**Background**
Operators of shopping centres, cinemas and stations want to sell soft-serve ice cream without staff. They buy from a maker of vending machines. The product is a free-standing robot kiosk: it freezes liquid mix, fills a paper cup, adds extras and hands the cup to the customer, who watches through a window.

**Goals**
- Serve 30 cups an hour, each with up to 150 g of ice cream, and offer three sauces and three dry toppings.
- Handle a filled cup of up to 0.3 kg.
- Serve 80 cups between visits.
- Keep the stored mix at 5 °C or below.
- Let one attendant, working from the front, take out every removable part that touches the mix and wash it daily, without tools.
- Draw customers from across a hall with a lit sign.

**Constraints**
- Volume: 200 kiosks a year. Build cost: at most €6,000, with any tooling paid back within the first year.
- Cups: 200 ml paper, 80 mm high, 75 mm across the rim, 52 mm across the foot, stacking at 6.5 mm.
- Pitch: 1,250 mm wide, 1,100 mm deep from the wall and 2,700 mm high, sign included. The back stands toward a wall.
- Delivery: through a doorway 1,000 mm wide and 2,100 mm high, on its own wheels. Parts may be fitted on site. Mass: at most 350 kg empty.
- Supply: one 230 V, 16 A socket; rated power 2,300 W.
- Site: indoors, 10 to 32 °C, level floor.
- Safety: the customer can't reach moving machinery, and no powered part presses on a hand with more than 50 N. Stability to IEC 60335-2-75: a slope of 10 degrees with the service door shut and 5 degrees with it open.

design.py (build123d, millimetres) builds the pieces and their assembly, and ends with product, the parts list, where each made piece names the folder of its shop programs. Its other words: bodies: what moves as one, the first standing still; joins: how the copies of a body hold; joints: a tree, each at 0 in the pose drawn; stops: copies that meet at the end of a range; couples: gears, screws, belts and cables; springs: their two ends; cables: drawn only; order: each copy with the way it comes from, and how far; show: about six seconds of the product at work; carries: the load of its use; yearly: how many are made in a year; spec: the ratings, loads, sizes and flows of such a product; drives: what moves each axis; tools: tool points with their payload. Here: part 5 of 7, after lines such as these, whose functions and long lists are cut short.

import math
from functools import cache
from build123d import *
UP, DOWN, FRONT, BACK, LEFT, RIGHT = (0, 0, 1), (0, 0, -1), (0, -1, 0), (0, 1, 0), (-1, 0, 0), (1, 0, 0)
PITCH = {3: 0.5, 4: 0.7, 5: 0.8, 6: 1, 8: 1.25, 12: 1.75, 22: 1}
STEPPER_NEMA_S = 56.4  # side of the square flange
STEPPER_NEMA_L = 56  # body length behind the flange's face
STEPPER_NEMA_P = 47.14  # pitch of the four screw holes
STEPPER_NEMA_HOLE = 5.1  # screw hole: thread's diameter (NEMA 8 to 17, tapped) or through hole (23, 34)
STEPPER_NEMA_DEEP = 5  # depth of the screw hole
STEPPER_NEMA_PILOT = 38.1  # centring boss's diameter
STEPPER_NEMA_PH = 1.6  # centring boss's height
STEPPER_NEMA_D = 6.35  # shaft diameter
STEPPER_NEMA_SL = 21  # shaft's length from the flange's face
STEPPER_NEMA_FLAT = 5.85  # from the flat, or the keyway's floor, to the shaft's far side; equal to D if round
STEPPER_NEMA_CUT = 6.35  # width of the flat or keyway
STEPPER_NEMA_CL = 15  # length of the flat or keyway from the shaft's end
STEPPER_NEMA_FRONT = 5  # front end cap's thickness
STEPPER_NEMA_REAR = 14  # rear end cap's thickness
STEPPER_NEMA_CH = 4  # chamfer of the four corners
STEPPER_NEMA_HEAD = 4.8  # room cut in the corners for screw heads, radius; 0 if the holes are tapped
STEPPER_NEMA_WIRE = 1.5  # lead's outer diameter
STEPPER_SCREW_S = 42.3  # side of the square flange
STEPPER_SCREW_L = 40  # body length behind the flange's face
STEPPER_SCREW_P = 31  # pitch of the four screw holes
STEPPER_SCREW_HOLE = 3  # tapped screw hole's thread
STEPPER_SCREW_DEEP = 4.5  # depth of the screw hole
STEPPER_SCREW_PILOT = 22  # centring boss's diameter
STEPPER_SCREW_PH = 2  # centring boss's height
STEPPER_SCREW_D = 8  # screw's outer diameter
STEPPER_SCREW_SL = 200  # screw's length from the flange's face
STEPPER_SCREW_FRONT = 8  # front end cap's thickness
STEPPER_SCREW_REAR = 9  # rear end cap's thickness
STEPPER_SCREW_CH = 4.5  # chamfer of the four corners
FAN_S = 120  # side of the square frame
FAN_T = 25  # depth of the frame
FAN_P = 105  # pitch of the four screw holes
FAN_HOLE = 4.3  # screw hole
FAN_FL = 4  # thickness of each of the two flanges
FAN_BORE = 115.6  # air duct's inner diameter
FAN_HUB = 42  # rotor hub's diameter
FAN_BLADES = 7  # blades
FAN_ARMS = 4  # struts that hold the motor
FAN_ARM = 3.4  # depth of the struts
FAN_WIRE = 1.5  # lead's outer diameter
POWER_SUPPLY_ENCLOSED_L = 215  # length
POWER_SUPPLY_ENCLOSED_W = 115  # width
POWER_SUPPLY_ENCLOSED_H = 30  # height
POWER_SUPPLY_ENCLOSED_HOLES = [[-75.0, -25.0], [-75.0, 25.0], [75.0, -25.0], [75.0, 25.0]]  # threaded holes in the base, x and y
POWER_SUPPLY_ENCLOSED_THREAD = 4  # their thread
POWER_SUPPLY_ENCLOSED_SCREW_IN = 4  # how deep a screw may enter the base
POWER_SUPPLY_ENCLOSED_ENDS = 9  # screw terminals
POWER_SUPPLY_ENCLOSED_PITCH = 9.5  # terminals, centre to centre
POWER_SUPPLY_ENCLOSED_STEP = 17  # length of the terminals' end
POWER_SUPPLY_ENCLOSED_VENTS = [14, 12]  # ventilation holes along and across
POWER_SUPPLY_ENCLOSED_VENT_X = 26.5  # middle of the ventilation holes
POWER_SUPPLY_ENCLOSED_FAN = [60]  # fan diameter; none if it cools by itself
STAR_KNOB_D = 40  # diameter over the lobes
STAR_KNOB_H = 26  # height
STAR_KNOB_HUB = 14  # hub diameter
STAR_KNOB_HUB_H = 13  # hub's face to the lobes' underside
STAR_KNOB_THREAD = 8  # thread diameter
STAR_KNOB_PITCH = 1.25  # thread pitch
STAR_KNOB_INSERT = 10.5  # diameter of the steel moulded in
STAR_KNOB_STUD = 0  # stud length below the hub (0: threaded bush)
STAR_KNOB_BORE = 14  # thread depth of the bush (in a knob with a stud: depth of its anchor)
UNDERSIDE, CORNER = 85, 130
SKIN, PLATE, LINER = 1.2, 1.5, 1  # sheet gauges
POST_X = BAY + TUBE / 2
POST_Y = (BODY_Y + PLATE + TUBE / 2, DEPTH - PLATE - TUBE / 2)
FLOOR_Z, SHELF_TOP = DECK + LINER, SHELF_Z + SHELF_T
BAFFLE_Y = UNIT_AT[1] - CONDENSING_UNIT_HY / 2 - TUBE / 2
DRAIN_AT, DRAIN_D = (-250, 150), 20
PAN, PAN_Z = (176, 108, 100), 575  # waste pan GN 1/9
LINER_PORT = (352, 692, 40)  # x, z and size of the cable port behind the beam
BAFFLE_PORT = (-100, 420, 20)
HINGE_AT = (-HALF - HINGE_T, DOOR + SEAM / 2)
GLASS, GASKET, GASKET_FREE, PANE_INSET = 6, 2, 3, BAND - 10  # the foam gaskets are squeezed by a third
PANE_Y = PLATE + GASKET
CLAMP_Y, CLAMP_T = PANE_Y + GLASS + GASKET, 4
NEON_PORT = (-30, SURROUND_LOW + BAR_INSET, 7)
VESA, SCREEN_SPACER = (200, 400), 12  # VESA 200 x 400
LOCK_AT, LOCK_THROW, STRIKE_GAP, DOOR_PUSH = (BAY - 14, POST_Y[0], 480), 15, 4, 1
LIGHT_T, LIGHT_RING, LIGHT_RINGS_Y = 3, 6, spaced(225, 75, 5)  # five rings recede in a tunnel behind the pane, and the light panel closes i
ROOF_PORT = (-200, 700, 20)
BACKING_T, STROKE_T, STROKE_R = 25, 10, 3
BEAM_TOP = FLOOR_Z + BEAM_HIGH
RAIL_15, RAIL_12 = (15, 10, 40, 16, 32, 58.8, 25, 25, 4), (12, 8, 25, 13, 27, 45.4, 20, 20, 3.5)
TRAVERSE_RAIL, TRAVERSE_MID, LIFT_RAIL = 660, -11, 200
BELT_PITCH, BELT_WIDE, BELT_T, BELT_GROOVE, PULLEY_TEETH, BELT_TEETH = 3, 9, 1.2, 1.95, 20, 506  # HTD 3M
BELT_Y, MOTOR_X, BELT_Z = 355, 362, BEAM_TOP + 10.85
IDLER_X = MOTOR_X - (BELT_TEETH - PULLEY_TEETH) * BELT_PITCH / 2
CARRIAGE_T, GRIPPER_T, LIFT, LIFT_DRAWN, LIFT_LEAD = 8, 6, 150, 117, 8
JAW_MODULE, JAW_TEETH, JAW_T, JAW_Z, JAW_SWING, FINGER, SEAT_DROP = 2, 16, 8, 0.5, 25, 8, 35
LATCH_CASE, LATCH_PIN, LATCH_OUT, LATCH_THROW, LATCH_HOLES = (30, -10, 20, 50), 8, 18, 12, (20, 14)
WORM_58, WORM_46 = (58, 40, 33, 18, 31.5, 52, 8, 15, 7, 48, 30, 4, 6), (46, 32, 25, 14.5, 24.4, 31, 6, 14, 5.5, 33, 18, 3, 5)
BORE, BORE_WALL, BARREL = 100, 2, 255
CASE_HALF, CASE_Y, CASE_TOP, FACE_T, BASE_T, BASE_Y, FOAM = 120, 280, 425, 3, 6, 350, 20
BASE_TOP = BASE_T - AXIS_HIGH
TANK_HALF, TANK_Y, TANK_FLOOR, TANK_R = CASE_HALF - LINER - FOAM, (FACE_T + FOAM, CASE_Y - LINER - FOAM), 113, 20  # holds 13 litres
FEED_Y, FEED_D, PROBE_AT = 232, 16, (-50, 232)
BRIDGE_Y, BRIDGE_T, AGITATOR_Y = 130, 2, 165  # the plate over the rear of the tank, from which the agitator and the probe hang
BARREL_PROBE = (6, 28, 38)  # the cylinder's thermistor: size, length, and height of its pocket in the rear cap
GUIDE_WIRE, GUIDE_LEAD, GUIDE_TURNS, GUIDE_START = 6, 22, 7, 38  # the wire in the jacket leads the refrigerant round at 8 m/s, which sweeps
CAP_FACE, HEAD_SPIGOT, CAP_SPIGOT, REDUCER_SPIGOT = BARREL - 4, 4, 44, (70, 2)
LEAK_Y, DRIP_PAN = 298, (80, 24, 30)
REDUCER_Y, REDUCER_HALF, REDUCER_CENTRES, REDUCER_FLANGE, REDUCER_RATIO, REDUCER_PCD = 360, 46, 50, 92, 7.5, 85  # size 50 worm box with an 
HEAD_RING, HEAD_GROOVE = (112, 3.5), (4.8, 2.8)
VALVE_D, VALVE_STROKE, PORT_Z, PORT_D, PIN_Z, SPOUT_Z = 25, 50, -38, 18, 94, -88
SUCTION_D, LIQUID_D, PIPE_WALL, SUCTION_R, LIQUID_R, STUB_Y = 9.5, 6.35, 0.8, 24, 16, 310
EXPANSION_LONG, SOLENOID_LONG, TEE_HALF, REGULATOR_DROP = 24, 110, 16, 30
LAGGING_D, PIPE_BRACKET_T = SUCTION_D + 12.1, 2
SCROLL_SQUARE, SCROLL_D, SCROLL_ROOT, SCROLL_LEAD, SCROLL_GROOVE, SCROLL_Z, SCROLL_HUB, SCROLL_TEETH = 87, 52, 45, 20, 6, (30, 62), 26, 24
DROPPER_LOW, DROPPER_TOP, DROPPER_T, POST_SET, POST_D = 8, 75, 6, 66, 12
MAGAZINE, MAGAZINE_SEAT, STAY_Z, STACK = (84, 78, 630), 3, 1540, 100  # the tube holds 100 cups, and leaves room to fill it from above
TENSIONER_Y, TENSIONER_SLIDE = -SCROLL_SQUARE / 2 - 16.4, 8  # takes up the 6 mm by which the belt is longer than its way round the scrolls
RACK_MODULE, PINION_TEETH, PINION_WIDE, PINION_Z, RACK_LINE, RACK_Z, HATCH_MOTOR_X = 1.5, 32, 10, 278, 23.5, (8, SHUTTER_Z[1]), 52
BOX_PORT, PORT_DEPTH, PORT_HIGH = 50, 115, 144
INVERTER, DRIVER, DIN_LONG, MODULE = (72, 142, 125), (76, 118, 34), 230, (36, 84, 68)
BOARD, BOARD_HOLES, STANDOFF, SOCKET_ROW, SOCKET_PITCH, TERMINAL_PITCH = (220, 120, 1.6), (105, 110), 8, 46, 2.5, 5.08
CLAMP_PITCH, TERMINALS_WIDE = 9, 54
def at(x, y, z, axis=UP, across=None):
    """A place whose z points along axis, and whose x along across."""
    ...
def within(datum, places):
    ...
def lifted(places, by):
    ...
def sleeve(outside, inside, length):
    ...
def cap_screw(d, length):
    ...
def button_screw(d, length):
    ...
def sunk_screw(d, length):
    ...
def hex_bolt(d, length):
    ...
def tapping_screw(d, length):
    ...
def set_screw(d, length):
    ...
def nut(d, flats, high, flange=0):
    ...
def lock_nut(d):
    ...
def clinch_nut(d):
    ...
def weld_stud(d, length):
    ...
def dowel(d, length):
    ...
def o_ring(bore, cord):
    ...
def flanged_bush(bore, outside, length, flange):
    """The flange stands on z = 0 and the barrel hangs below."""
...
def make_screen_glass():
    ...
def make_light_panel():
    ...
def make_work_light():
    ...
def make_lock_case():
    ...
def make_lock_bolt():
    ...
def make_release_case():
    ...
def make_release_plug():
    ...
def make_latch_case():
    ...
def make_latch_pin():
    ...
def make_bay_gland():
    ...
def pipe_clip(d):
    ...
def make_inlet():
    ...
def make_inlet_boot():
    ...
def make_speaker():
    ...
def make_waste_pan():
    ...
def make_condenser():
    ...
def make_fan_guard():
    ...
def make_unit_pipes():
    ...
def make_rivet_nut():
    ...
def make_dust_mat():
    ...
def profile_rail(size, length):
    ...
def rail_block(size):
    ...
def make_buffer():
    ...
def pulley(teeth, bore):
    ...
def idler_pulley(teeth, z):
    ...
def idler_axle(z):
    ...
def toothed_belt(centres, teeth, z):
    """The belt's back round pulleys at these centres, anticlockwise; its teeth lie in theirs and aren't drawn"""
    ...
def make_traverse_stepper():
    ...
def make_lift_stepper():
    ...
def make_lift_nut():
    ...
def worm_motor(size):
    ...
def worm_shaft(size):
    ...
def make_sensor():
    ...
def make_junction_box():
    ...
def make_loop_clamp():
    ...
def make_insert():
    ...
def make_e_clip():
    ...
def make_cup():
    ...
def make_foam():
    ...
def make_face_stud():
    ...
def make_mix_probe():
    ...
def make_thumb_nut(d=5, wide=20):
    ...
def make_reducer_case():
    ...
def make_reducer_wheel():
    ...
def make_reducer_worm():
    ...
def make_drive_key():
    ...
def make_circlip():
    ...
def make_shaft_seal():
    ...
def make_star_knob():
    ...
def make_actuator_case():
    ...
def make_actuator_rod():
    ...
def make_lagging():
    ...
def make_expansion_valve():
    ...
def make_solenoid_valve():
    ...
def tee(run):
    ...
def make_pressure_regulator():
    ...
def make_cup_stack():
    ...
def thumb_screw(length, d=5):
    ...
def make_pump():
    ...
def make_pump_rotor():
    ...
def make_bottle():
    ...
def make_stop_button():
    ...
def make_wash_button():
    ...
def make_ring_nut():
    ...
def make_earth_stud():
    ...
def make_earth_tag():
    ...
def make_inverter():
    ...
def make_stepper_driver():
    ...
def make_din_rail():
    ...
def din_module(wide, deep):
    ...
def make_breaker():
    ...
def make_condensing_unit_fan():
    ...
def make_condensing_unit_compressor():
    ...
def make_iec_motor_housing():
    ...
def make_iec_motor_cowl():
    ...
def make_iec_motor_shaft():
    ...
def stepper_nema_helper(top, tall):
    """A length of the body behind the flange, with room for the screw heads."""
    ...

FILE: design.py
def make_stepper_nema_caps():
    with BuildPart() as caps:
        with Locations((0, 0, -STEPPER_NEMA_FRONT / 2)):
            Box(STEPPER_NEMA_S, STEPPER_NEMA_S, STEPPER_NEMA_FRONT)
        chamfer(caps.edges().filter_by(Axis.Z), STEPPER_NEMA_CH)
        with Locations((0, 0, STEPPER_NEMA_PH / 2)):
            Cylinder(STEPPER_NEMA_PILOT / 2, STEPPER_NEMA_PH)
        with Locations((0, 0, STEPPER_NEMA_PH)):
            Hole(STEPPER_NEMA_D / 2 + 0.1, STEPPER_NEMA_PH + STEPPER_NEMA_FRONT - 1)
            CounterBoreHole(STEPPER_NEMA_D / 2 + 0.1, STEPPER_NEMA_D * 0.9, 0.6, STEPPER_NEMA_PH + 1)  # shallow recess in front of the bearing
        with Locations(*[(x, y, 0) for x in (-STEPPER_NEMA_P / 2, STEPPER_NEMA_P / 2) for y in (-STEPPER_NEMA_P / 2, STEPPER_NEMA_P / 2)]):
            Hole(STEPPER_NEMA_HOLE / 2, STEPPER_NEMA_DEEP)
        add(stepper_nema_helper(STEPPER_NEMA_REAR - STEPPER_NEMA_L, STEPPER_NEMA_REAR))
        with Locations((0, -STEPPER_NEMA_S / 2, STEPPER_NEMA_REAR * 0.6 - STEPPER_NEMA_L)):
            Box(4 * STEPPER_NEMA_WIRE + 1.5, 4, STEPPER_NEMA_WIRE + 1.5, mode=Mode.SUBTRACT)  # where the leads come out
        if not STEPPER_NEMA_HEAD:
            with Locations(*[(x, y, -STEPPER_NEMA_L + 0.6) for x in (-STEPPER_NEMA_P / 2, STEPPER_NEMA_P / 2) for y in (-STEPPER_NEMA_P / 2, STEPPER_NEMA_P / 2)]):
                Cylinder((STEPPER_NEMA_S - STEPPER_NEMA_P) / 4, 1.2, mode=Mode.SUBTRACT)  # the case screws' heads lie in these
    return caps.part


def make_stepper_nema_stator():
    return stepper_nema_helper(-STEPPER_NEMA_FRONT, STEPPER_NEMA_L - STEPPER_NEMA_FRONT - STEPPER_NEMA_REAR)


def make_stepper_nema_shaft():
    low = 1.2 - STEPPER_NEMA_FRONT
    with BuildPart() as shaft:
        with Locations((0, 0, (STEPPER_NEMA_SL + low) / 2)):
            Cylinder(STEPPER_NEMA_D / 2, STEPPER_NEMA_SL - low)
        chamfer(shaft.edges().group_by(Axis.Z)[-1], 0.06 * STEPPER_NEMA_D)
        if STEPPER_NEMA_FLAT < STEPPER_NEMA_D:
            with Locations((0, STEPPER_NEMA_FLAT - STEPPER_NEMA_D / 2, STEPPER_NEMA_SL - STEPPER_NEMA_CL / 2)):
                Box(STEPPER_NEMA_CUT, STEPPER_NEMA_D, STEPPER_NEMA_CL, align=(Align.CENTER, Align.MIN, Align.CENTER), mode=Mode.SUBTRACT)
    return shaft.part


def make_stepper_nema_leads():
    with BuildPart() as leads:  # the first 12 mm of about 300
        with Locations(*[Location((k * STEPPER_NEMA_WIRE * 1.05, -STEPPER_NEMA_S / 2 - 5, STEPPER_NEMA_REAR * 0.6 - STEPPER_NEMA_L), (90, 0, 0)) for k in (-1.5, -0.5, 0.5, 1.5)]):
            Cylinder(STEPPER_NEMA_WIRE / 2, 14)
    return leads.part

def make_stepper_screw_caps():
    with BuildPart() as caps:
        with Locations((0, 0, -STEPPER_SCREW_FRONT / 2)):
            Box(STEPPER_SCREW_S, STEPPER_SCREW_S, STEPPER_SCREW_FRONT)
        with Locations((0, 0, STEPPER_SCREW_REAR / 2 - STEPPER_SCREW_L)):
            Box(STEPPER_SCREW_S, STEPPER_SCREW_S, STEPPER_SCREW_REAR)
        chamfer(caps.edges().filter_by(Axis.Z), STEPPER_SCREW_CH)
        with Locations((0, 0, STEPPER_SCREW_PH / 2)):
            Cylinder(STEPPER_SCREW_PILOT / 2, STEPPER_SCREW_PH)
        with Locations((0, 0, STEPPER_SCREW_PH)):
            Hole(STEPPER_SCREW_D / 2 + 0.1, STEPPER_SCREW_PH + STEPPER_SCREW_FRONT - 1)
        with Locations(*[(x, y, 0) for x in (-STEPPER_SCREW_P / 2, STEPPER_SCREW_P / 2) for y in (-STEPPER_SCREW_P / 2, STEPPER_SCREW_P / 2)]):
            Hole(STEPPER_SCREW_HOLE / 2, STEPPER_SCREW_DEEP)
        with Locations(*[(x, y, -STEPPER_SCREW_L + 0.6) for x in (-STEPPER_SCREW_P / 2, STEPPER_SCREW_P / 2) for y in (-STEPPER_SCREW_P / 2, STEPPER_SCREW_P / 2)]):
            Cylinder((STEPPER_SCREW_S - STEPPER_SCREW_P) / 4, 1.2, mode=Mode.SUBTRACT)  # the case screws' heads lie in these
        with Locations((0, -STEPPER_SCREW_S / 2, STEPPER_SCREW_REAR * 0.6 - STEPPER_SCREW_L)):
            Box(16, 12, 5, mode=Mode.SUBTRACT)  # socket for the leads' plug
        with Locations(*[Location((2 * k - 5, -STEPPER_SCREW_S / 2 + 3.5, STEPPER_SCREW_REAR * 0.6 - STEPPER_SCREW_L), (90, 0, 0)) for k in range(6)]):
            Cylinder(0.3, 5.5)  # its six pins
    return caps.part


def make_stepper_screw_stator():
    with BuildPart() as stator:
        with Locations((0, 0, (STEPPER_SCREW_REAR - STEPPER_SCREW_L - STEPPER_SCREW_FRONT) / 2)):
            Box(STEPPER_SCREW_S, STEPPER_SCREW_S, STEPPER_SCREW_L - STEPPER_SCREW_FRONT - STEPPER_SCREW_REAR)
        chamfer(stator.edges().filter_by(Axis.Z), STEPPER_SCREW_CH)
    return stator.part


def make_stepper_screw_screw():
    low = 1.2 - STEPPER_SCREW_FRONT
    with BuildPart() as screw:
        with Locations((0, 0, (STEPPER_SCREW_SL + low) / 2)):
            Cylinder(STEPPER_SCREW_D / 2, STEPPER_SCREW_SL - low)
        chamfer(screw.edges().group_by(Axis.Z)[-1], 0.8)
    return screw.part


def make_fan_frame():
    with BuildPart() as frame:
        with BuildSketch(Plane.XY, Plane.XY.offset(FAN_T - FAN_FL)):
            RectangleRounded(FAN_S, FAN_S, (FAN_S - FAN_P) * 0.42)
        extrude(amount=FAN_FL)
        with Locations((0, 0, FAN_T / 2)):
            Cylinder(FAN_S / 2 - 0.2, FAN_T)
            Cylinder(FAN_BORE / 2, FAN_T, mode=Mode.SUBTRACT)
        with Locations((0, 0, FAN_ARM / 2)):
            Cylinder(FAN_HUB / 2, FAN_ARM)  # motor's base, with the circuit board inside
        reach = (FAN_BORE + 1 - FAN_HUB) / 2 + 1
        for k in range(FAN_ARMS):
            with Locations(Location((0, 0, 0), (0, 0, 360 / FAN_ARMS * k - 90)) * Location((FAN_HUB / 2 - 1 + reach / 2, 0, FAN_ARM / 2))):
                Box(reach, 2 * FAN_WIRE + 1.4, FAN_ARM)
        with Locations(*[(x, y, FAN_T / 2) for x in (-FAN_P / 2, FAN_P / 2) for y in (-FAN_P / 2, FAN_P / 2)]):
            Cylinder(FAN_HOLE / 2, FAN_T, mode=Mode.SUBTRACT)
        with Locations((0, -FAN_HUB / 2 + 1 - FAN_S / 2, FAN_WIRE / 2)):
            Box(2 * FAN_WIRE + 0.1, FAN_S, FAN_WIRE + 0.1, mode=Mode.SUBTRACT)  # the leads' channel, out through the flange
    return frame.part


def make_fan_rotor():
    low, high = FAN_ARM + 0.4, FAN_T - 0.5
    tall, tip = high - low - 0.8, FAN_BORE / 2 - 0.012 * FAN_S - 0.1
    with BuildPart() as blade:
        for r, lean in ((FAN_HUB / 2 - 0.6, 48), (tip + 2, 28)):
            c, s = math.cos(math.radians(lean)), math.sin(math.radians(lean))
            half = tall / s / 2 * 0.94
            with BuildSketch(Plane((r, 0, (low + high) / 2), (0, c, s), (1, 0, 0))):
                with BuildLine():
                    ThreePointArc((-half, 0), (0, half * 0.14 + 0.5 + FAN_S / 150), (half, 0))
                    ThreePointArc((half, 0), (0, half * 0.14), (-half, 0))
                make_face()
        loft()
        with Locations((0, 0, (low + high) / 2)):
            Cylinder(tip, high - low, mode=Mode.INTERSECT)
    with BuildPart() as rotor:
        with Locations((0, 0, (low + high) / 2)):
            Cylinder(FAN_HUB / 2, high - low)
        fillet(rotor.edges().group_by(Axis.Z)[-1], FAN_HUB * 0.04)
        for k in range(FAN_BLADES):
            add(blade.part.rotate(Axis.Z, 360 / FAN_BLADES * k))
    return rotor.part


def make_power_supply_enclosed_supply():
    edge = POWER_SUPPLY_ENCLOSED_L / 2 - POWER_SUPPLY_ENCLOSED_STEP  # the cover ends here, the terminals begin
    side = -POWER_SUPPLY_ENCLOSED_W / 2 + 3 + POWER_SUPPLY_ENCLOSED_ENDS * POWER_SUPPLY_ENCLOSED_PITCH / 2  # middle of the terminals
    low = Align.CENTER, Align.CENTER, Align.MIN
    with BuildPart() as supply:
        with Locations((-POWER_SUPPLY_ENCLOSED_STEP / 2, 0, 0)):
            Box(POWER_SUPPLY_ENCLOSED_L - POWER_SUPPLY_ENCLOSED_STEP, POWER_SUPPLY_ENCLOSED_W, POWER_SUPPLY_ENCLOSED_H, align=low)
        Box(POWER_SUPPLY_ENCLOSED_L, POWER_SUPPLY_ENCLOSED_W, 1.5, align=low)
        with Locations((edge + POWER_SUPPLY_ENCLOSED_STEP / 2 - 1, side, 0)):
            Box(POWER_SUPPLY_ENCLOSED_STEP - 2, POWER_SUPPLY_ENCLOSED_ENDS * POWER_SUPPLY_ENCLOSED_PITCH + 1.5, POWER_SUPPLY_ENCLOSED_H - 13, align=low)
        with Locations(*[(edge + POWER_SUPPLY_ENCLOSED_STEP / 2 - 1, side + (k - POWER_SUPPLY_ENCLOSED_ENDS / 2) * POWER_SUPPLY_ENCLOSED_PITCH, 0) for k in range(POWER_SUPPLY_ENCLOSED_ENDS + 1)]):
            Box(POWER_SUPPLY_ENCLOSED_STEP - 2, 1.5, POWER_SUPPLY_ENCLOSED_H - 5, align=low)
        with Locations(*[(edge + POWER_SUPPLY_ENCLOSED_STEP / 2, side + (k + 0.5 - POWER_SUPPLY_ENCLOSED_ENDS / 2) * POWER_SUPPLY_ENCLOSED_PITCH, POWER_SUPPLY_ENCLOSED_H - 13) for k in range(POWER_SUPPLY_ENCLOSED_ENDS)]):
            Cylinder(POWER_SUPPLY_ENCLOSED_PITCH * 0.35, 2.5, align=low)  # terminal screws
        with Locations(*[(edge + POWER_SUPPLY_ENCLOSED_STEP / 2, side + (k + 0.5 - POWER_SUPPLY_ENCLOSED_ENDS / 2) * POWER_SUPPLY_ENCLOSED_PITCH, POWER_SUPPLY_ENCLOSED_H - 10.5) for k in range(POWER_SUPPLY_ENCLOSED_ENDS)]):
            Box(POWER_SUPPLY_ENCLOSED_PITCH * 0.6, 1, 1.6, mode=Mode.SUBTRACT)
        with Locations(Location((edge, POWER_SUPPLY_ENCLOSED_W / 2 - 5, POWER_SUPPLY_ENCLOSED_H / 2), (0, 90, 0))):
            Cylinder(2.5, 4, align=low)  # trims the output voltage
        with Locations((POWER_SUPPLY_ENCLOSED_VENT_X, 0, POWER_SUPPLY_ENCLOSED_H)):
            with GridLocations(8, 8, *POWER_SUPPLY_ENCLOSED_VENTS):
                Cylinder(2.5, 2, mode=Mode.SUBTRACT)
        for fan in POWER_SUPPLY_ENCLOSED_FAN:
            with BuildSketch(Plane.XY.offset(POWER_SUPPLY_ENCLOSED_H)):
                with Locations((-POWER_SUPPLY_ENCLOSED_L / 2 + fan / 2 + 8, 0)):
                    for r in (1, 0.78, 0.56):
                        Circle(r * fan / 2)
                        Circle(r * fan / 2 - 4, mode=Mode.SUBTRACT)
                    Rectangle(fan, 3, mode=Mode.SUBTRACT)
                    Rectangle(3, fan, mode=Mode.SUBTRACT)
            extrude(amount=-1, mode=Mode.SUBTRACT)
        with Locations(*[(x, y, 0) for x, y in POWER_SUPPLY_ENCLOSED_HOLES]):
            Cylinder(POWER_SUPPLY_ENCLOSED_THREAD / 2, POWER_SUPPLY_ENCLOSED_SCREW_IN, align=low, mode=Mode.SUBTRACT)
    return supply.part


def make_power_supply_enclosed_terminal_cover():
    edge = POWER_SUPPLY_ENCLOSED_L / 2 - POWER_SUPPLY_ENCLOSED_STEP
    with BuildPart() as cover:
        with Locations((edge + 0.3, -POWER_SUPPLY_ENCLOSED_W / 2 + 3 + POWER_SUPPLY_ENCLOSED_ENDS * POWER_SUPPLY_ENCLOSED_PITCH / 2, POWER_SUPPLY_ENCLOSED_H - 0.5)):
            Box(POWER_SUPPLY_ENCLOSED_STEP - 0.3, POWER_SUPPLY_ENCLOSED_ENDS * POWER_SUPPLY_ENCLOSED_PITCH + 1.5, 1.2, align=(Align.MIN, Align.CENTER, Align.MAX))
        with Locations((POWER_SUPPLY_ENCLOSED_L / 2, -POWER_SUPPLY_ENCLOSED_W / 2 + 3 + POWER_SUPPLY_ENCLOSED_ENDS * POWER_SUPPLY_ENCLOSED_PITCH / 2, POWER_SUPPLY_ENCLOSED_H - 0.5)):
            Box(1.2, POWER_SUPPLY_ENCLOSED_ENDS * POWER_SUPPLY_ENCLOSED_PITCH + 1.5, 7, align=(Align.MAX, Align.CENTER, Align.MAX))
    return cover.part


def make_star_knob_knob():
    with BuildPart() as knob:
        with BuildSketch(Plane.XY.offset(STAR_KNOB_HUB_H)) as star:
            Circle(STAR_KNOB_D / 2)
            with PolarLocations(STAR_KNOB_D * 0.56, 7):
                Circle(STAR_KNOB_D * 0.15, mode=Mode.SUBTRACT)
            fillet(star.vertices(), STAR_KNOB_D * 0.06)
        extrude(amount=STAR_KNOB_H - STAR_KNOB_HUB_H)
        with Locations((0, 0, STAR_KNOB_H - STAR_KNOB_D * 0.9)):
            Sphere(STAR_KNOB_D * 0.9, mode=Mode.INTERSECT)  # domed top
        fillet(knob.faces().sort_by(Axis.Z)[-1].edges(), STAR_KNOB_D * 0.03)
        Cylinder(STAR_KNOB_HUB / 2, STAR_KNOB_HUB_H, align=(Align.CENTER, Align.CENTER, Align.MIN))
        Cylinder(STAR_KNOB_INSERT / 2, STAR_KNOB_BORE + 1, align=(Align.CENTER, Align.CENTER, Align.MIN), mode=Mode.SUBTRACT)
    return knob.part


def make_star_knob_insert():
    with BuildPart() as insert:
        Cylinder(STAR_KNOB_INSERT / 2, STAR_KNOB_BORE + 1, align=(Align.CENTER, Align.CENTER, Align.MIN))
        if STAR_KNOB_STUD:
            Cylinder(STAR_KNOB_THREAD / 2, STAR_KNOB_STUD, align=(Align.CENTER, Align.CENTER, Align.MAX))
            chamfer(insert.edges().sort_by(Axis.Z)[0], STAR_KNOB_PITCH * 0.6)
        else:
            Cylinder(STAR_KNOB_THREAD / 2, STAR_KNOB_BORE, align=(Align.CENTER, Align.CENTER, Align.MIN), mode=Mode.SUBTRACT)
    return insert.part


if __name__ == "__main__":
    assembly = Compound(children=[
        *[place * make_front_upright() for place in FRONT_UPRIGHTS],  # Front upright
        *[place * make_rear_upright() for place in REAR_UPRIGHTS],  # Rear upright
        *[place * make_cross_rail() for place in CROSS_RAILS],  # Cross rail
        BEAM_RAIL * make_beam_rail(),  # Beam rail-1
        *[place * make_box_rail() for place in BOX_RAILS],  # Box rail
        *[place * make_unit_rail() for place in UNIT_RAILS],  # Unit rail
        *[place * make_deck_rail() for place in DECK_RAILS],  # Deck rail
        *[place * make_shelf_rail() for place in SHELF_RAILS],  # Shelf rail
        *[place * make_base_runner() for place in BASE_RUNNERS],  # Base runner
        *[place * make_top_runner() for place in TOP_RUNNERS],  # Top runner
        *[place * make_crush_sleeve() for place in CRUSH_SLEEVES],  # Crush sleeve
        *[place * make_castor_boss() for place in BOSSES],  # Castor boss
        Location() * make_left_skin(),  # Left skin-1
        Location() * make_right_skin(),  # Right skin-1
        Location() * make_floor_plate(),  # Floor plate-1
        Location() * make_top_plate(),  # Top plate-1
        Location() * make_front_ring(),  # Front ring-1
        Location() * make_rear_ring(),  # Rear ring-1
        Location() * make_rear_panel(),  # Rear panel-1
        Location() * make_wall_rail(),  # Wall rail-1
        *[place * nut(8, 14, 6.5) for place in WALL_NUTS],  # Wall nut
        *[place * hex_bolt(8, 16) for place in WALL_BOLTS],  # Wall bolt
        Location() * make_door_face(),  # Door face-1
        Location() * make_left_rim(),  # Left rim-1
        Location() * make_right_rim(),  # Right rim-1
        Location() * make_surround_face(),  # Surround face-1
        Location() * make_roof_shell(),  # Roof shell-1
        Location() * make_roof_front(),  # Roof front-1
        Location() * make_roof_back(),  # Roof back-1
        Location() * make_roof_lid(),  # Roof lid-1
        Location() * make_strike(),  # Strike-1
        Location() * make_cable_tab(),  # Cable tab-1
        Location() * make_neck(),  # Neck-1
        *[place * make_hinge_bar() for place in HINGE_BARS],  # Hinge bar
        *[place * make_surround_block() for place in SURROUND_BLOCKS],  # Surround block
        *[place * tapping_screw(4.2, 25) for place in SURROUND_SCREWS],  # Surround screw
        *[place * make_pane_gasket() for place in (Pos(0, PANE_Y - GASKET_FREE, 0), Pos(0, PANE_Y + GLASS, 0))],  # Pane gasket
        Location() * make_pane_clamp(),  # Pane clamp-1
        Location() * make_liner_floor(),  # Liner floor-1
        Location() * make_liner_wall(),  # Liner wall-1
        Location() * make_shelf(),  # Shelf-1
        Location() * make_trough(),  # Trough-1
        Location() * make_drip_grid(),  # Drip grid-1
        Location() * make_pan_fork(),  # Pan fork-1
        Pos(*DRAIN_AT, FLOOR_Z + LINER - 32) * make_drain_stub(),  # Drain stub-1
        Location() * make_baffle(),  # Baffle-1
        Location() * make_light_pane(),  # Light pane-1
        *[place * make_light_tunnel() for place in TUNNEL_HALVES],  # Light tunnel
        *[place * make_light_ring() for place in [Pos(0, y, 0) for y in LIGHT_RINGS_Y]],  # Light ring
        SIGN * make_sign_backing(),  # Sign backing-1
        SIGN * Pos(0, 0, BACKING_T) * make_ice_dot(),  # Ice dot-1
        SIGN * Pos(0, 0, BACKING_T) * make_ice_hook(),  # Ice hook-1
        SIGN * Pos(0, 0, BACKING_T) * make_ice_stem(),  # Ice stem-1
        SIGN * Pos(0, 0, BACKING_T) * make_ice_tick(),  # Ice tick-1
        SIGN * Pos(0, 0, BACKING_T) * make_ice_sweep(),  # Ice sweep-1
        SIGN * Pos(0, 0, BACKING_T) * make_cream_hook(),  # Cream hook-1
        SIGN * Pos(0, 0, BACKING_T) * make_cream_body(),  # Cream body-1
        SIGN * Pos(0, 0, BACKING_T) * make_drip_upper(),  # Drip upper-1
        SIGN * Pos(0, 0, BACKING_T) * make_drip_lower(),  # Drip lower-1
        SIGN * Pos(0, 0, BACKING_T) * make_tree_left(),  # Tree left-1
        SIGN * Pos(0, 0, BACKING_T) * make_tree_right(),  # Tree right-1
        SIGN * Pos(0, 0, BACKING_T) * make_long_stroke(),  # Long stroke-1
        SIGN * Pos(0, 0, BACKING_T) * make_short_stroke(),  # Short stroke-1
        *[place * make_swirl() for place in SWIRLS],  # Swirl
        *[place * make_castor_stem() for place in CASTORS],  # Castor stem
        *[place * make_castor_fork() for place in CASTORS],  # Castor fork
        *[place * make_castor_wheel() for place in CASTOR_AXLES],  # Castor wheel
        FOOT * make_levelling_foot(),  # Levelling foot-1
        FOOT * make_foot_stud(),  # Foot stud-1
        *[place * make_body_leaf() for place in HINGES],  # Body leaf
        *[place * make_door_leaf() for place in HINGES],  # Door leaf
        *[place * nut(12, 18, 6) for place in [Pos(0, POST_Y[0], UNDERSIDE - 6)]],  # Foot nut
        *[place * sunk_screw(5, 16) for place in BODY_HINGE_SCREWS],  # Body hinge screw
        *[place * sunk_screw(5, 16) for place in DOOR_HINGE_SCREWS],  # Door hinge screw
        Location() * make_door_seal(),  # Door seal-1
        Location() * make_neon_strip(),  # Neon strip-1
        Location() * make_pane(),  # Pane-1
        Location() * make_screen_case(),  # Screen case-1
        Location() * make_screen_glass(),  # Screen glass-1
        *[place * sleeve(12, 6.4, SCREEN_SPACER) for place in lifted(SCREEN_SCREWS, -CLAMP_T - SCREEN_SPACER)],  # Screen spacer
        *[place * button_screw(6, 25) for place in SCREEN_SCREWS],  # Screen screw
        *[place * make_pane_bar() for place in PANE_BARS],  # Pane bar
        *[place * make_sill_bar() for place in SILL_BARS],  # Sill bar
        *[place * make_setting_block() for place in SETTING_BLOCKS],  # Setting block
        Location() * make_cable_bracket(),  # Cable bracket-1
        *[place * button_screw(5, 12) for place in BRACKET_SCREWS],  # Bracket screw
        *[place * make_cable_grip() for place in CABLE_GRIPS],  # Cable grip
        *[place * button_screw(5, 12) for place in CLAMP_SCREWS],  # Clamp screw
        Location() * make_light_panel(),  # Light panel-1
        Location() * make_work_light(),  # Work light-1
        LOCK * make_lock_case(),  # Lock case-1
        LOCK * make_lock_bolt(),  # Lock bolt-1
        *[place * button_screw(5, 40) for place in LOCK_SCREWS],  # Lock screw
        RELEASE * make_release_case(),  # Release case-1
        RELEASE * make_release_plug(),  # Release plug-1
        RELEASE_BUSH * flanged_bush(5, 9, 6, 13),  # Release bush-1
        INLET * make_inlet(),  # Inlet-1
        INLET * make_inlet_boot(),  # Inlet boot-1
        *[place * tapping_screw(4.2, 9.5) for place in INLET_SCREWS],  # Inlet screw
        *[place * make_speaker() for place in SPEAKERS],  # Speaker
        *[place * tapping_screw(4.2, 9.5) for place in SPEAKER_SCREWS],  # Speaker screw
        Pos(*DRAIN_AT, PAN_Z) * make_waste_pan(),  # Waste pan-1
        *[place * tapping_screw(4.2, 9.5) for place in PAN_SCREWS],  # Pan screw
        Location() * make_dust_mat(),  # Dust mat-1
        FAN * make_fan_frame(),  # Fan frame-1
        FAN * make_fan_rotor(),  # Fan rotor-1
        *[place * tapping_screw(5.5, 9.5) for place in FAN_SCREWS],  # Fan screw
        FAN_GUARD * make_fan_guard(),  # Fan guard-1
        *[place * tapping_screw(5.5, 9.5) for place in GUARD_SCREWS],  # Guard screw
        UNIT * make_condenser(),  # Condenser-1
        UNIT * make_condensing_unit_fan(),  # Condenser fan-1
        UNIT * make_condensing_unit_compressor(),  # Compressor-1
        UNIT * make_unit_pipes(),  # Unit pipes-1
        *[place * cap_screw(8, 50) for place in UNIT_BOLTS],  # Unit bolt
        *[place * nut(8, 14, 6.5) for place in UNIT_NUTS],  # Unit nut
        *[place * nut(8, 14, 6.5) for place in ROOF_NUTS],  # Roof nut
        *[place * cap_screw(8, 50) for place in ROOF_BOLTS],  # Roof bolt
        *[place * tapping_screw(4.2, 9.5) for place in ROOF_LID_SCREWS],  # Roof lid screw
        *[place * button_screw(6, 16) for place in SIGN_SCREWS],  # Sign screw
        *[place * make_rivet_nut() for place in RIVET_NUTS],  # Rivet nut
        *[place * button_screw(5, 12) for place in LINER_SCREWS],  # Liner screw
        *[place * button_screw(5, 12) for place in SHELF_SCREWS],  # Shelf screw
        *[place * button_screw(5, 12) for place in PANEL_SCREWS],  # Panel screw
        *[place * cap_screw(6, 55) for place in BEAM_BOLTS],  # Beam bolt
        *[place * lock_nut(6) for place in BEAM_NUTS],  # Beam nut
        LINER_GROMMET * grommet(LINER_PORT[2], LINER),  # Liner grommet-1
        at(NEON_PORT[0], PLATE, NEON_PORT[1], BACK) * flanged_bush(3, NEON_PORT[2], CLAMP_T + 1, 10),  # Face grommet-1
        at(NEON_PORT[0], CLAMP_Y + CLAMP_T, NEON_PORT[1], BACK) * flanged_bush(3, NEON_PORT[2], CLAMP_T + 1, 10),  # Clamp bush-1
        ROOF_GROMMET * grommet(ROOF_PORT[2], PLATE),  # Roof grommet-1
        at(BAFFLE_PORT[0], BAFFLE_Y - LINER, BAFFLE_PORT[1], FRONT) * flanged_bush(BAFFLE_PORT[2] - 4, BAFFLE_PORT[2], 8, BAFFLE_PORT[2] + 6),  # Baffle grommet-1
        GLAND * make_bay_gland(),  # Bay gland-1
        BEAM * make_beam(),  # Beam-1
        TRAVERSE_GUIDE * profile_rail(RAIL_15, TRAVERSE_RAIL),  # Traverse rail-1
        TRAVERSE_BLOCK * rail_block(RAIL_15),  # Traverse block-1
        *[place * cap_screw(3, 12) for place in TRAVERSE_RAIL_SCREWS],  # Traverse rail screw
        *[place * make_buffer() for place in END_BUFFERS],  # End buffer
        LIFT_BUFFER * make_buffer(),  # Lift buffer-1
        TRAVERSE_MOTOR * make_traverse_stepper(),  # Traverse stepper-1
        TRAVERSE_MOTOR * make_stepper_nema_shaft(),  # Traverse shaft-1
        *[place * cap_screw(5, 10) for place in TRAVERSE_MOTOR_SCREWS],  # Traverse motor screw
        DRIVE_PULLEY * pulley(PULLEY_TEETH, 6.35),  # Drive pulley-1
        *[place * set_screw(3, 4) for place in DRIVE_PULLEY_SCREW],  # Drive pulley screw
        IDLER * idler_pulley(PULLEY_TEETH, BELT_Z - BEAM_TOP),  # Idler pulley-1
        IDLER * idler_axle(BELT_Z - BEAM_TOP),  # Idler axle-1
        *[place * button_screw(5, 30) for place in IDLER_SCREW],  # Idler screw
        *[place * nut(5, 8, 5, 11.8) for place in IDLER_NUT],  # Idler nut
        Location() * toothed_belt([(IDLER_X, BELT_Y), (MOTOR_X, BELT_Y)], PULLEY_TEETH, BELT_Z),  # Traverse belt-1
        CARRIAGE * make_carriage_plate(),  # Carriage plate-1
        *[place * cap_screw(3, 8) for place in CARRIAGE_SCREWS],  # Carriage screw
        CARRIAGE * make_belt_clamp(),  # Belt clamp-1
        *[place * make_insert() for place in lifted(CLAMP_BOLTS, -4.5)],  # Clamp insert
        *[place * cap_screw(3, 8) for place in CLAMP_BOLTS],  # Clamp bolt
        CARRIAGE * Rot(0, 0, 90) * make_lift_stepper(),  # Lift stepper-1
        CARRIAGE * make_stepper_screw_screw(),  # Lift screw-1
        LIFT_NUT * make_lift_nut(),  # Lift nut-1
        *[place * cap_screw(3, 12) for place in LIFT_MOTOR_SCREWS],  # Lift motor screw
        CARRIAGE * make_column(),  # Column-1
        *[place * cap_screw(5, 18) for place in COLUMN_SCREWS],  # Column screw
        CARRIAGE * make_column_cap(),  # Column cap-1
        *[place * button_screw(4, 12) for place in CAP_SCREWS],  # Cap screw
        CARRIAGE * make_shield(),  # Shield-1
        *[place * button_screw(5, 12) for place in SHIELD_SCREWS],  # Shield screw
        *[place * make_latch_case() for place in (SHUTTER_LATCH, CARRIAGE_LATCH)],  # Bolt case
        *[place * make_latch_pin() for place in (SHUTTER_LATCH, CARRIAGE_LATCH * Pos(0, 0, -LATCH_THROW))],  # Bolt pin
        *[place * button_screw(4, 8) for place in SHUTTER_LATCH_SCREWS],  # Shutter bolt screw
        *[place * button_screw(4, 12) for place in CARRIAGE_LATCH_SCREWS],  # Carriage bolt screw
        LIFT_GUIDE * profile_rail(RAIL_12, LIFT_RAIL),  # Lift rail-1
        LIFT_SLIDE * rail_block(RAIL_12),  # Lift slide-1
        *[place * cap_screw(3, 10) for place in LIFT_RAIL_SCREWS],  # Lift rail screw
        JUNCTION * make_junction_box(),  # Junction box-1
        Pos(TRAVERSE_MID + 14, 0, FLOOR_Z) * make_loop_clamp(),  # Loop clamp-1

        *[place * cap_screw(4, 12) for place in JUNCTION_SCREWS],  # Junction screw
        GRIPPER * make_lift_block(),  # Lift block-1
        *[place * cap_screw(3, 8) for place in SLIDE_SCREWS],  # Slide screw
        GRIPPER * make_gripper_plate(),  # Gripper plate-1
        *[place * cap_screw(4, 14) for place in BLOCK_SCREWS],  # Block screw
        *[place * cap_screw(3, 10) for place in NUT_SCREWS],  # Nut screw
        JAW_MOTOR * worm_motor(WORM_46),  # Jaw motor-1
        JAW_MOTOR * worm_shaft(WORM_46),  # Jaw shaft-1
        *[place * cap_screw(3, 6) for place in JAW_MOTOR_SCREWS],  # Jaw motor screw
        RIGHT_JAW * make_right_jaw(),  # Right jaw-1
        LEFT_JAW * make_left_jaw(),  # Left jaw-1
        *[place * set_screw(4, 10) for place in JAW_SET_SCREW],  # Jaw set screw
        *[place * dowel(6, 14) for place in JAW_STOP_PIN],  # Jaw stop
        LEFT_JAW * Pos(0, 0, -JAW_Z) * make_jaw_pin(),  # Jaw pin-1
        *[place * make_e_clip() for place in [LEFT_JAW * Pos(0, 0, 8.75 - JAW_Z)]],  # Jaw clip
        GRIPPER * make_cup_seat(),  # Cup seat-1
        *[place * button_screw(4, 8) for place in SEAT_SCREWS],  # Seat screw
        CUP * make_cup(),  # Cup-1
        *[place * make_sensor() for place in SENSORS],  # Sensor
        *[place * button_screw(3, 12) for place in SENSOR_SCREWS],  # Sensor screw
        FREEZER * make_freezer_base(),  # Freezer base-1
        FREEZER * make_freezer_face(),  # Freezer face-1
        FREEZER * make_barrel(),  # Barrel-1
        FREEZER * make_jacket(),  # Jacket-1
        FREEZER * make_tank_floor(),  # Tank floor-1
        FREEZER * make_tank_deck(),  # Tank deck-1
        FREEZER * make_tank_lid(),  # Tank lid-1
        BRIDGE * make_tank_bridge(),  # Tank bridge-1
        *[place * make_face_stud() for place in BRIDGE_STUDS],  # Bridge stud
        *[place * make_thumb_nut() for place in BRIDGE_NUTS],  # Bridge nut
        AGITATOR_MOTOR * worm_motor(WORM_58),  # Agitator motor-1
        AGITATOR_MOTOR * worm_shaft(WORM_58),  # Agitator shaft-1
        *[place * button_screw(4, 6) for place in AGITATOR_MOTOR_SCREWS],  # Agitator motor screw
        AGITATOR * make_agitator_hub(),  # Agitator hub-1
        *[place * thumb_screw(12, 4) for place in AGITATOR_SET_SCREW],  # Agitator set screw
        FREEZER * Pos(0, AGITATOR_Y, 0) * make_paddle(),  # Paddle-1
        FREEZER * make_casing(),  # Casing-1
        FREEZER * make_casing_side(),  # Casing side-1
        FREEZER * make_head(),  # Head-1
        FREEZER * make_valve_bracket(),  # Valve bracket-1
        FREEZER * make_valve_cover(),  # Valve cover-1
        FREEZER * make_sauce_bracket(),  # Sauce bracket-1
        FREEZER * make_reducer_mount(),  # Reducer mount-1
        FREEZER * Pos(0, LEAK_Y - 3, BASE_TOP) * make_drip_pan(),  # Drip pan-1
        *[place * make_jacket_ring() for place in JACKET_RINGS],  # Jacket ring
        ALONG * Pos(0, 0, BARREL) * make_rear_cap(),  # Rear cap-1
        FREEZER * Pos(0, FEED_Y, BORE / 2) * make_feed_tube(),  # Feed tube-1
        FREEZER * Pos(0, FEED_Y, TANK_FLOOR - 28) * make_air_tube(),  # Air tube-1
        *[place * make_tank_half() for place in TANK_HALVES],  # Tank half
        FREEZER * make_tank_coil(),  # Tank coil-1
        FREEZER * make_inlet_stub(),  # Inlet stub-1
        FREEZER * make_outlet_stub(),  # Outlet stub-1
        ALONG * Pos(0, 0, GUIDE_START) * make_guide_wire(),  # Guide wire-1
        FREEZER * make_tank_feed(),  # Tank feed-1
        SUCTION_TEE * Pos(0, 0, TEE_HALF) * make_tank_return(),  # Tank return-1
        Location() * make_suction_line(),  # Suction line-1
        Location() * make_liquid_line(),  # Liquid line-1
        Location() * make_lagging(),  # Lagging-1
        at(*SUCTION_TO, BACK) * Pos(0, 0, -8) * sleeve(11.4, SUCTION_D + 0.1, 16),  # Suction sleeve-1
        *[place * sleeve(8.2, LIQUID_D + 0.1, 16) for place in LIQUID_SLEEVES],  # Liquid sleeve
        EXPANSION_VALVES[0] * make_expansion_valve(),  # Expansion valve-1
        EXPANSION_VALVES[1] * make_expansion_valve(),  # Tank expansion valve-1
        *[place * make_solenoid_valve() for place in SOLENOIDS],  # Solenoid valve
        *[place * make_valve_arm() for place in VALVE_ARMS],  # Valve arm
        *[place * button_screw(4, 8) for place in SOLENOID_SCREWS],  # Solenoid screw
        LIQUID_TEE * tee(LIQUID_D),  # Liquid tee-1
        SUCTION_TEE * tee(SUCTION_D),  # Suction tee-1
        REGULATOR * make_pressure_regulator(),  # Pressure regulator-1
        Location() * make_pipe_bracket(),  # Pipe bracket-1
        SUCTION_CLIP * pipe_clip(LAGGING_D),  # Suction clip-1
        LIQUID_CLIP * pipe_clip(LIQUID_D),  # Liquid clip-1
        *[place * tapping_screw(4.2, 9.5) for place in PIPE_BRACKET_SCREWS + CLIP_SCREWS],  # Pipe screw
        Location() * make_pipe_seal(),  # Pipe seal-1
        FREEZER * make_foam(),  # Foam-1
        BRIDGE * Pos(*PROBE_AT, 0) * make_mix_probe(),  # Mix probe-1
        BARREL_PORT * Pos(0, 0, BARREL - CASE_Y) * dowel(*BARREL_PROBE[:2]),  # Barrel probe-1
        BARREL_PORT * grommet(9, LINER, 2),  # Probe grommet-1
        *[place * make_thumb_nut(8, 30) for place in PROBE_NUT],  # Probe nut
        *[place * button_screw(6, 8) for place in FREEZER_SCREWS],  # Freezer screw
        *[place * hex_bolt(6, 20) for place in REDUCER_FOOT_SCREWS],  # Mount screw
        *[place * clinch_nut(6) for place in MOUNT_NUTS],  # Mount nut
        REDUCER * make_reducer_case(),  # Reducer case-1
        ALONG * Pos(0, 0, REDUCER_Y) * make_reducer_wheel(),  # Reducer wheel-1
        BEATER_MOTOR * make_reducer_worm(),  # Reducer worm-1
        *[place * button_screw(8, 16) for place in REDUCER_SCREWS],  # Reducer screw
        BEATER_MOTOR * make_iec_motor_housing(),  # Beater motor-1
        BEATER_MOTOR * make_iec_motor_cowl(),  # Motor cowl-1
        BEATER_MOTOR * make_iec_motor_shaft(),  # Motor shaft-1
        *[place * hex_bolt(6, 20) for place in MOTOR_BOLTS],  # Motor bolt
        ALONG * make_drive_shaft(),  # Drive shaft-1
        ALONG * make_drive_key(),  # Drive key-1
        ALONG * Pos(0, 0, 406.15) * Rot(0, 0, 90) * make_circlip(),  # Circlip-1
        ALONG * Pos(0, 0, CAP_FACE) * make_shaft_seal(),  # Shaft seal-1
        ALONG * Pos(0, 0, CAP_FACE + 0.5) * sleeve(23, 20.04, 15),  # Rear bush-1
        ALONG * Pos(0, 0, HEAD_SPIGOT) * flanged_bush(16, 18, 17, 24),  # Front bush-1
        ALONG * make_beater_shaft(),  # Beater shaft-1
        *[place * make_spider() for place in SPIDERS],  # Spider
        SPIDERS[0] * make_helix(),  # Helix-1
        *[place * make_blade() for place in BLADES],  # Blade
        *[place * make_blade_spring() for place in BLADES],  # Blade spring
        *[place * weld_stud(8, 35) for place in HEAD_STUD_PLACES],  # Head stud
        *[place * make_face_stud() for place in lifted(FACE_STUDS, -FACE_T)],  # Face stud
        *[place * nut(5, 8, 5, 11.8) for place in FACE_NUTS],  # Face nut
        *[place * make_star_knob() for place in KNOBS],  # Star knob
        *[place * o_ring(112, 3.5) for place in [ALONG * Pos(0, 0, HEAD_RING[1] / 2 - HEAD_GROOVE[1])]],  # Head ring
        VALVE * make_piston(),  # Piston-1
        *[place * o_ring(20, 3) for place in [PISTON_RING]],  # Piston ring
        *[place * o_ring(10, 2.5) for place in [NOSE_RING]],  # Nose ring
        *[place * o_ring(20, 3) for place in [NOZZLE_RING]],  # Nozzle ring
        *[place * thumb_screw(16) for place in NOZZLE_SCREWS],  # Nozzle screw
        VALVE * make_nozzle(),  # Nozzle-1
        VALVE * make_actuator_case(),  # Actuator case-1
        VALVE * make_actuator_rod(),  # Actuator rod-1
        *[place * button_screw(4, 10) for place in ACTUATOR_SCREWS],  # Actuator screw
        VALVE * at(VALVE_D / 2 - 0.1, 0, PIN_Z, RIGHT) * thumb_screw(25),  # Release screw-1
        *[place * make_sauce_nozzle() for place in SAUCE_NOZZLES],  # Sauce nozzle
        DROPPER * make_dropper_base(),  # Dropper base-1
        DROPPER * make_dropper_top(),  # Dropper top-1
        *[place * make_dropper_post() for place in within(DROPPER, lifted(POSTS, DROPPER_LOW))],  # Dropper post
        *[place * button_screw(5, 18) for place in POST_SCREWS],  # Post screw
        *[place * button_screw(5, 10) for place in DROPPER_SCREWS],  # Dropper screw
        *[place * flanged_bush(8, 10, 8, 15) for place in within(DROPPER, lifted(SCROLLS, DROPPER_LOW))],  # Scroll bush
        *[place * make_scroll() for place in within(DROPPER, SCROLLS)],  # Scroll
        *[place * dowel(8, 50) for place in within(DROPPER, lifted(SCROLLS, 1))],  # Spindle
        *[place * dowel(8, 16) for place in within(DROPPER, lifted(SCROLLS[1:], DROPPER_TOP + DROPPER_T - 16))],  # Scroll pin
        *[place * pulley(SCROLL_TEETH, 8) for place in SCROLL_PULLEYS],  # Scroll pulley
        *[place * set_screw(3, 4) for place in SCROLL_PULLEY_SCREWS],  # Scroll pulley screw
        DROPPER * toothed_belt([*(p.position for p in SCROLLS[:3]), (0, TENSIONER_Y), SCROLLS[3].position], SCROLL_TEETH, DROPPER_BELT_Z),  # Dropper belt-1
        TENSIONER * idler_pulley(SCROLL_TEETH, DROPPER_BELT_Z - DROPPER_LOW),  # Tensioner pulley-1
        TENSIONER * idler_axle(DROPPER_BELT_Z - DROPPER_LOW),  # Tensioner axle-1
        *[place * button_screw(5, 40) for place in TENSIONER_SCREW],  # Tensioner screw
        *[place * nut(5, 8, 5, 11.8) for place in TENSIONER_NUT],  # Tensioner nut
        DROPPER_MOTOR * worm_motor(WORM_58),  # Dropper motor-1
        DROPPER_MOTOR * Rot(0, 0, 180) * worm_shaft(WORM_58),  # Dropper shaft-1
        *[place * button_screw(4, 10) for place in DROPPER_MOTOR_SCREWS],  # Dropper motor screw
        *[place * set_screw(4, 10) for place in SCROLL_SET_SCREW],  # Scroll set screw
        DROPPER * Pos(0, 0, DROPPER_TOP + DROPPER_T - MAGAZINE_SEAT) * make_magazine(),  # Magazine-1
        Location() * make_magazine_stay(),  # Magazine stay-1
        *[place * button_screw(5, 12) for place in STAY_SCREWS],  # Stay screw
        DROPPER * Pos(0, 0, SCROLL_Z[1]) * make_cup_stack(),  # Cup stack-1
        *[place * make_auger_housing() for place in TOPPINGS],  # Auger housing
        *[place * make_auger() for place in AUGERS],  # Auger
        *[place * make_hopper() for place in TOPPINGS],  # Hopper
        *[place * make_hopper_lid() for place in TOPPINGS],  # Hopper lid
        *[place * thumb_screw(12) for place in THUMB_SCREWS],  # Thumb screw
        *[place * thumb_screw(25) for place in HOPPER_SCREWS],  # Hopper screw
        Location() * make_auger_bracket(),  # Auger bracket-1
        *[place * worm_motor(WORM_58) for place in AUGER_MOTORS],  # Auger motor
        *[place * worm_shaft(WORM_58) for place in [p * Rot(0, 0, 180) for p in AUGER_MOTORS]],  # Auger shaft
        *[place * button_screw(4, 6) for place in AUGER_MOTOR_SCREWS],  # Auger motor screw
        *[place * set_screw(4, 10) for place in AUGER_SET_SCREWS],  # Auger set screw
        Location() * make_pump_panel(),  # Pump panel-1
        *[place * make_pump() for place in PUMPS],  # Pump
        *[place * make_pump_rotor() for place in PUMPS],  # Pump rotor
        *[place * button_screw(3, 8) for place in PUMP_SCREWS],  # Pump screw
        *[place * clinch_nut(3) for place in PUMP_NUTS],  # Pump nut
        *[place * button_screw(5, 12) for place in PUMP_PANEL_SCREWS],  # Pump panel screw
        STOP_BUTTON * make_stop_button(),  # Stop button-1
        WASH_BUTTON * make_wash_button(),  # Wash button-1
        *[place * make_ring_nut() for place in [*lifted([STOP_BUTTON, WASH_BUTTON], -10), RELEASE * Pos(0, 0, -PLATE - 8)]],  # Ring nut
        Location() * make_bottle_rack(),  # Bottle rack-1
        *[place * make_bottle() for place in BOTTLES],  # Bottle
        *[place * button_screw(5, 8) for place in DECK_SCREWS],  # Deck screw
        *[place * clinch_nut(5) for place in DECK_NUTS],  # Deck nut
        HATCH * make_shutter(),  # Shutter-1
        HATCH * make_hatch_lining(),  # Hatch lining-1
        HATCH * make_left_guide(),  # Left guide-1
        HATCH * make_right_guide(),  # Right guide-1
        HATCH * make_rack(),  # Rack-1
        *[place * make_shutter_stop() for place in STOPS],  # Shutter stop
        HATCH * make_hatch_frame(),  # Hatch frame-1
        *[place * button_screw(5, 18) for place in GUIDE_SCREWS],  # Guide screw
        *[place * button_screw(5, 20) for place in HATCH_BRACKET_SCREWS],  # Hatch bracket screw
        *[place * weld_stud(4, 12) for place in RACK_STUDS],  # Rack stud
        *[place * nut(4, 7, 4.6, 10) for place in RACK_NUTS],  # Rack nut
        HATCH * make_hatch_bracket(),  # Hatch bracket-1
        HATCH * make_bolt_plate(),  # Bolt plate-1
        HATCH_MOTOR * worm_motor(WORM_58),  # Hatch motor-1
        CLUTCH * worm_shaft(WORM_58),  # Hatch shaft-1
        *[place * button_screw(4, 6) for place in HATCH_MOTOR_SCREWS],  # Hatch motor screw
        CLUTCH * make_clutch_hub(),  # Clutch hub-1
        *[place * set_screw(4, 10) for place in CLUTCH_SET_SCREW],  # Clutch set screw
        *[place * make_clutch_lining() for place in (CLUTCH_STACK[0], CLUTCH_STACK[2])],  # Clutch lining
        CLUTCH_STACK[1] * make_pinion(),  # Pinion-1
        CLUTCH_STACK[3] * make_clutch_washer(),  # Clutch washer-1
        CLUTCH_STACK[4] * make_clutch_spring(),  # Clutch spring-1
        *[place * lock_nut(12) for place in CLUTCH_STACK[5:]],  # Clutch nut
        Location() * make_hood(),  # Hood-1
        Location() * make_hood_back(),  # Hood back-1
        *[place * button_screw(5, 12) for place in HOOD_SCREWS],  # Hood screw
        EBOX * make_electrical_box(),  # Electrical box-1
        EBOX * make_box_lid(),  # Box lid-1
        *[place * button_screw(5, 12) for place in BOX_SCREWS],  # Box screw
        *[place * tapping_screw(4.2, 9.5) for place in BOX_LID_SCREWS],  # Box lid screw
        *[place * grommet(BOX_PORT, SKIN) for place in BOX_PORTS],  # Box grommet
        SUPPLY * make_power_supply_enclosed_supply(),  # Power supply-1
        SUPPLY * make_power_supply_enclosed_terminal_cover(),  # Terminal cover-1
        *[place * button_screw(4, 4) for place in SUPPLY_SCREWS],  # Supply screw
        INVERTER_PLACE * make_inverter(),  # Inverter-1
        *[place * make_stepper_driver() for place in DRIVERS],  # Stepper driver
        DIN_RAIL * make_din_rail(),  # Din rail-1
        *[place * tapping_screw(4.2, 9.5) for place in GEAR_SCREWS],  # Gear screw
        BREAKER * make_breaker(),  # Breaker-1
        *[place * tapping_screw(4.2, 9.5) for place in BREAKER_SCREWS],  # Breaker screw
        *[place * din_module(MODULE[0], MODULE[2] - 8) for place in CONTACTORS],  # Contactor
        TERMINALS * din_module(TERMINALS_WIDE, 46),  # Terminals-1
        EARTH_BLOCK * din_module(MODULE[0], 46),  # Earth block-1
        *[place * make_earth_stud() for place in [EARTH_STUD]],  # Earth stud
        *[place * make_earth_tag() for place in EARTH_TAGS],  # Earth tag
        *[place * nut(5, 8, 5, 11.8) for place in EARTH_NUT],  # Earth nut
        *[place * button_screw(5, 10) for place in FRAME_EARTH],  # Frame earth screw
        *[place * button_screw(5, 8) for place in DOOR_EARTH],  # Door earth screw
        *[place * button_screw(5, 6) for place in FREEZER_EARTH],  # Freezer earth screw
        *[place * sleeve(4.2, 3, STANDOFF) for place in STANDOFFS],  # Standoff
        CONTROL_BOARD * make_control_board(),  # Control board-1
        *[place * button_screw(3, 8) for place in BOARD_SCREWS],  # Board screw
    ])


# ---------------------------------------------------------------- the product
STEEL, S235, SS, GALV, ALU, POM, ACRYLIC = "steel DC01", "mild steel S235", "stainless steel 304", "galvanised steel DX51D", "aluminium 6061-T6", "acetal (POM)", "acrylic"
PINK = FRAME = "#fb7a90 paint"
CANDY, WHITE, BRUSHED, ZINC, ANODISED, TINT = "#ff8098 plastic", "white plastic", "stainless steel", "zinc steel", "anodised aluminium", "#3a2214 tinted glass"


def made(folder, material, finish, **more):
    return {"folder": folder, "material": material, "finish": finish, **more}


def bought(name, material, finish, grams, **more):
    return {"bought": name, "material": material, "finish": finish, "grams": grams, **more}


def male(d, start, end):
    return {"male": True, "d": d, "pitch": PITCH[d], "from": start, "to": end}


def tapped(d, places, depth):
    return [{"male": False, "d": d, "pitch": PITCH[d], "from": p.position, "to": (p * Pos(0, 0, -depth)).position} for p in places]


def one(*names):
    return [f"{name}-1" for name in names]


def some(name, *numbers):
    return [f"{name}-{k}" for k in numbers]


def each(name, count):
    """All copies of a piece; count is their number, or the list of their places."""
    return some(name, *range(1, 1 + (count if isinstance(count, int) else len(count))))


def joined(how, these, those):
    return [[a, b, how] for a in these for b in those]


def paired(how, these, those):
    return [[a, b, how] for a, b in zip(these, those)]


def in_line(how, *copies):
    return paired(how, copies, copies[1:])


def way_of(place):
    return [round(c, 4) for c in Plane(place).z_dir]


def put(copies, way, travel=60, **more):
    return {"put": copies, "from": way, "travel": travel, **more}


def led(copies, *moves, **more):
    return {"put": copies, "path": moves, **more}


def driven(name, places, which=None, travel=30, via=(), **more):
    """Steps that bring screws, nuts or studs in along their own axes, one step for each direction; via is their way out of the cabinet from there."""
    ways = {}
    for k in which or range(1, len(places) + 1):
        ways.setdefault(tuple(way_of(places[k - 1])), []).append(f"{name}-{k}")
    return [led(copies, Vector(way) * travel, *via) if via else put(copies, way, travel, **more) for way, copies in ways.items()]


def built(name, first, steps, way=None, travel=60, **more):
    """A group that is built aside on its first copies, and then brought in."""
    return [{"group": name, "steps": [{"put": first}, *steps]}, put([f"@{name}"], way, travel, **more) if way else {"put": [f"@{name}"], **more}]


def hinge(name, on, place, axis=None, **more):
    return {"name": name, "type": "hinge", "on": on, "moves": name, "at": place.position, "axis": axis or way_of(place), **more}


def slide(name, on, moves, place, axis, stroke, **more):
    return {"name": name, "type": "slide", "on": on, "moves": moves, "at": place.position, "axis": axis, "range": stroke, **more}


def stop(joint, where, a, b):
    return {"joint": joint, "at": where, "between": [a, b]}


def drive(joint, by, rated, peak, speed, **more):
    return {"joint": joint, "by": by, "rated": rated, "peak": peak, "speed": speed, **more}


THREE, FOUR = (1, 2, 3), (1, 2, 3, 4)
LIFT_RANGE = [-LIFT_DRAWN, LIFT - LIFT_DRAWN]
DOOR_HOME = -round(math.degrees(DOOR_PUSH / (POST_X - HINGE_AT[0])), 2)
BELT_FEED, RACK_FEED = PULLEY_TEETH * BELT_PITCH / 360, math.radians(RACK_MODULE * PINION_TEETH / 2)  # mm a degree
HINGE_PAIRS = [c for pair in zip(each("Body leaf", HINGES), each("Door leaf", HINGES)) for c in pair]

BODIES = {
    "cabinet": one("Base runner"),

    "door": [*one("Door face", "Left rim", "Right rim", "Surround face", "Strike", "Pane", "Pane clamp", "Cable tab", "Door earth screw", "Neon strip", "Screen case", "Screen glass", "Face grommet", "Clamp bush", "Hatch frame", "Hatch lining", "Left guide", "Right guide",
                  "Hatch bracket", "Hatch motor", "Bolt plate", "Bolt case"), "Hinge bar-2", "Earth tag-3", "Cable grip-2", *each("Sill bar", 2), *each("Setting block", 2),
             *each("Surround block", SURROUND_BLOCKS), *each("Surround screw", SURROUND_SCREWS), *each("Pane gasket", 2), *each("Shutter stop", STOPS),
             *each("Door leaf", HINGES), *each("Door hinge screw", DOOR_HINGE_SCREWS), *each("Screen spacer", SCREEN_SCREWS), *each("Screen screw", SCREEN_SCREWS), *each("Pane bar", 2),
             *each("Clamp screw", CLAMP_SCREWS), *each("Guide screw", GUIDE_SCREWS), *each("Hatch bracket screw", HATCH_BRACKET_SCREWS), *each("Hatch motor screw", HATCH_MOTOR_SCREWS), *each("Shutter bolt screw", 2)],
    "shutter": [*one("Shutter", "Rack"), *each("Rack stud", RACK_STUDS), *each("Rack nut", RACK_NUTS)],
    "hatch pinion": [*one("Hatch shaft", "Clutch hub", "Clutch set screw", "Pinion", "Clutch washer", "Clutch spring", "Clutch nut"), *each("Clutch lining", 2)],
    "bolt": one("Lock bolt"),
    "release": one("Release plug"),
    "shutter pin": some("Bolt pin", 1),
    "carriage pin": some("Bolt pin", 2),
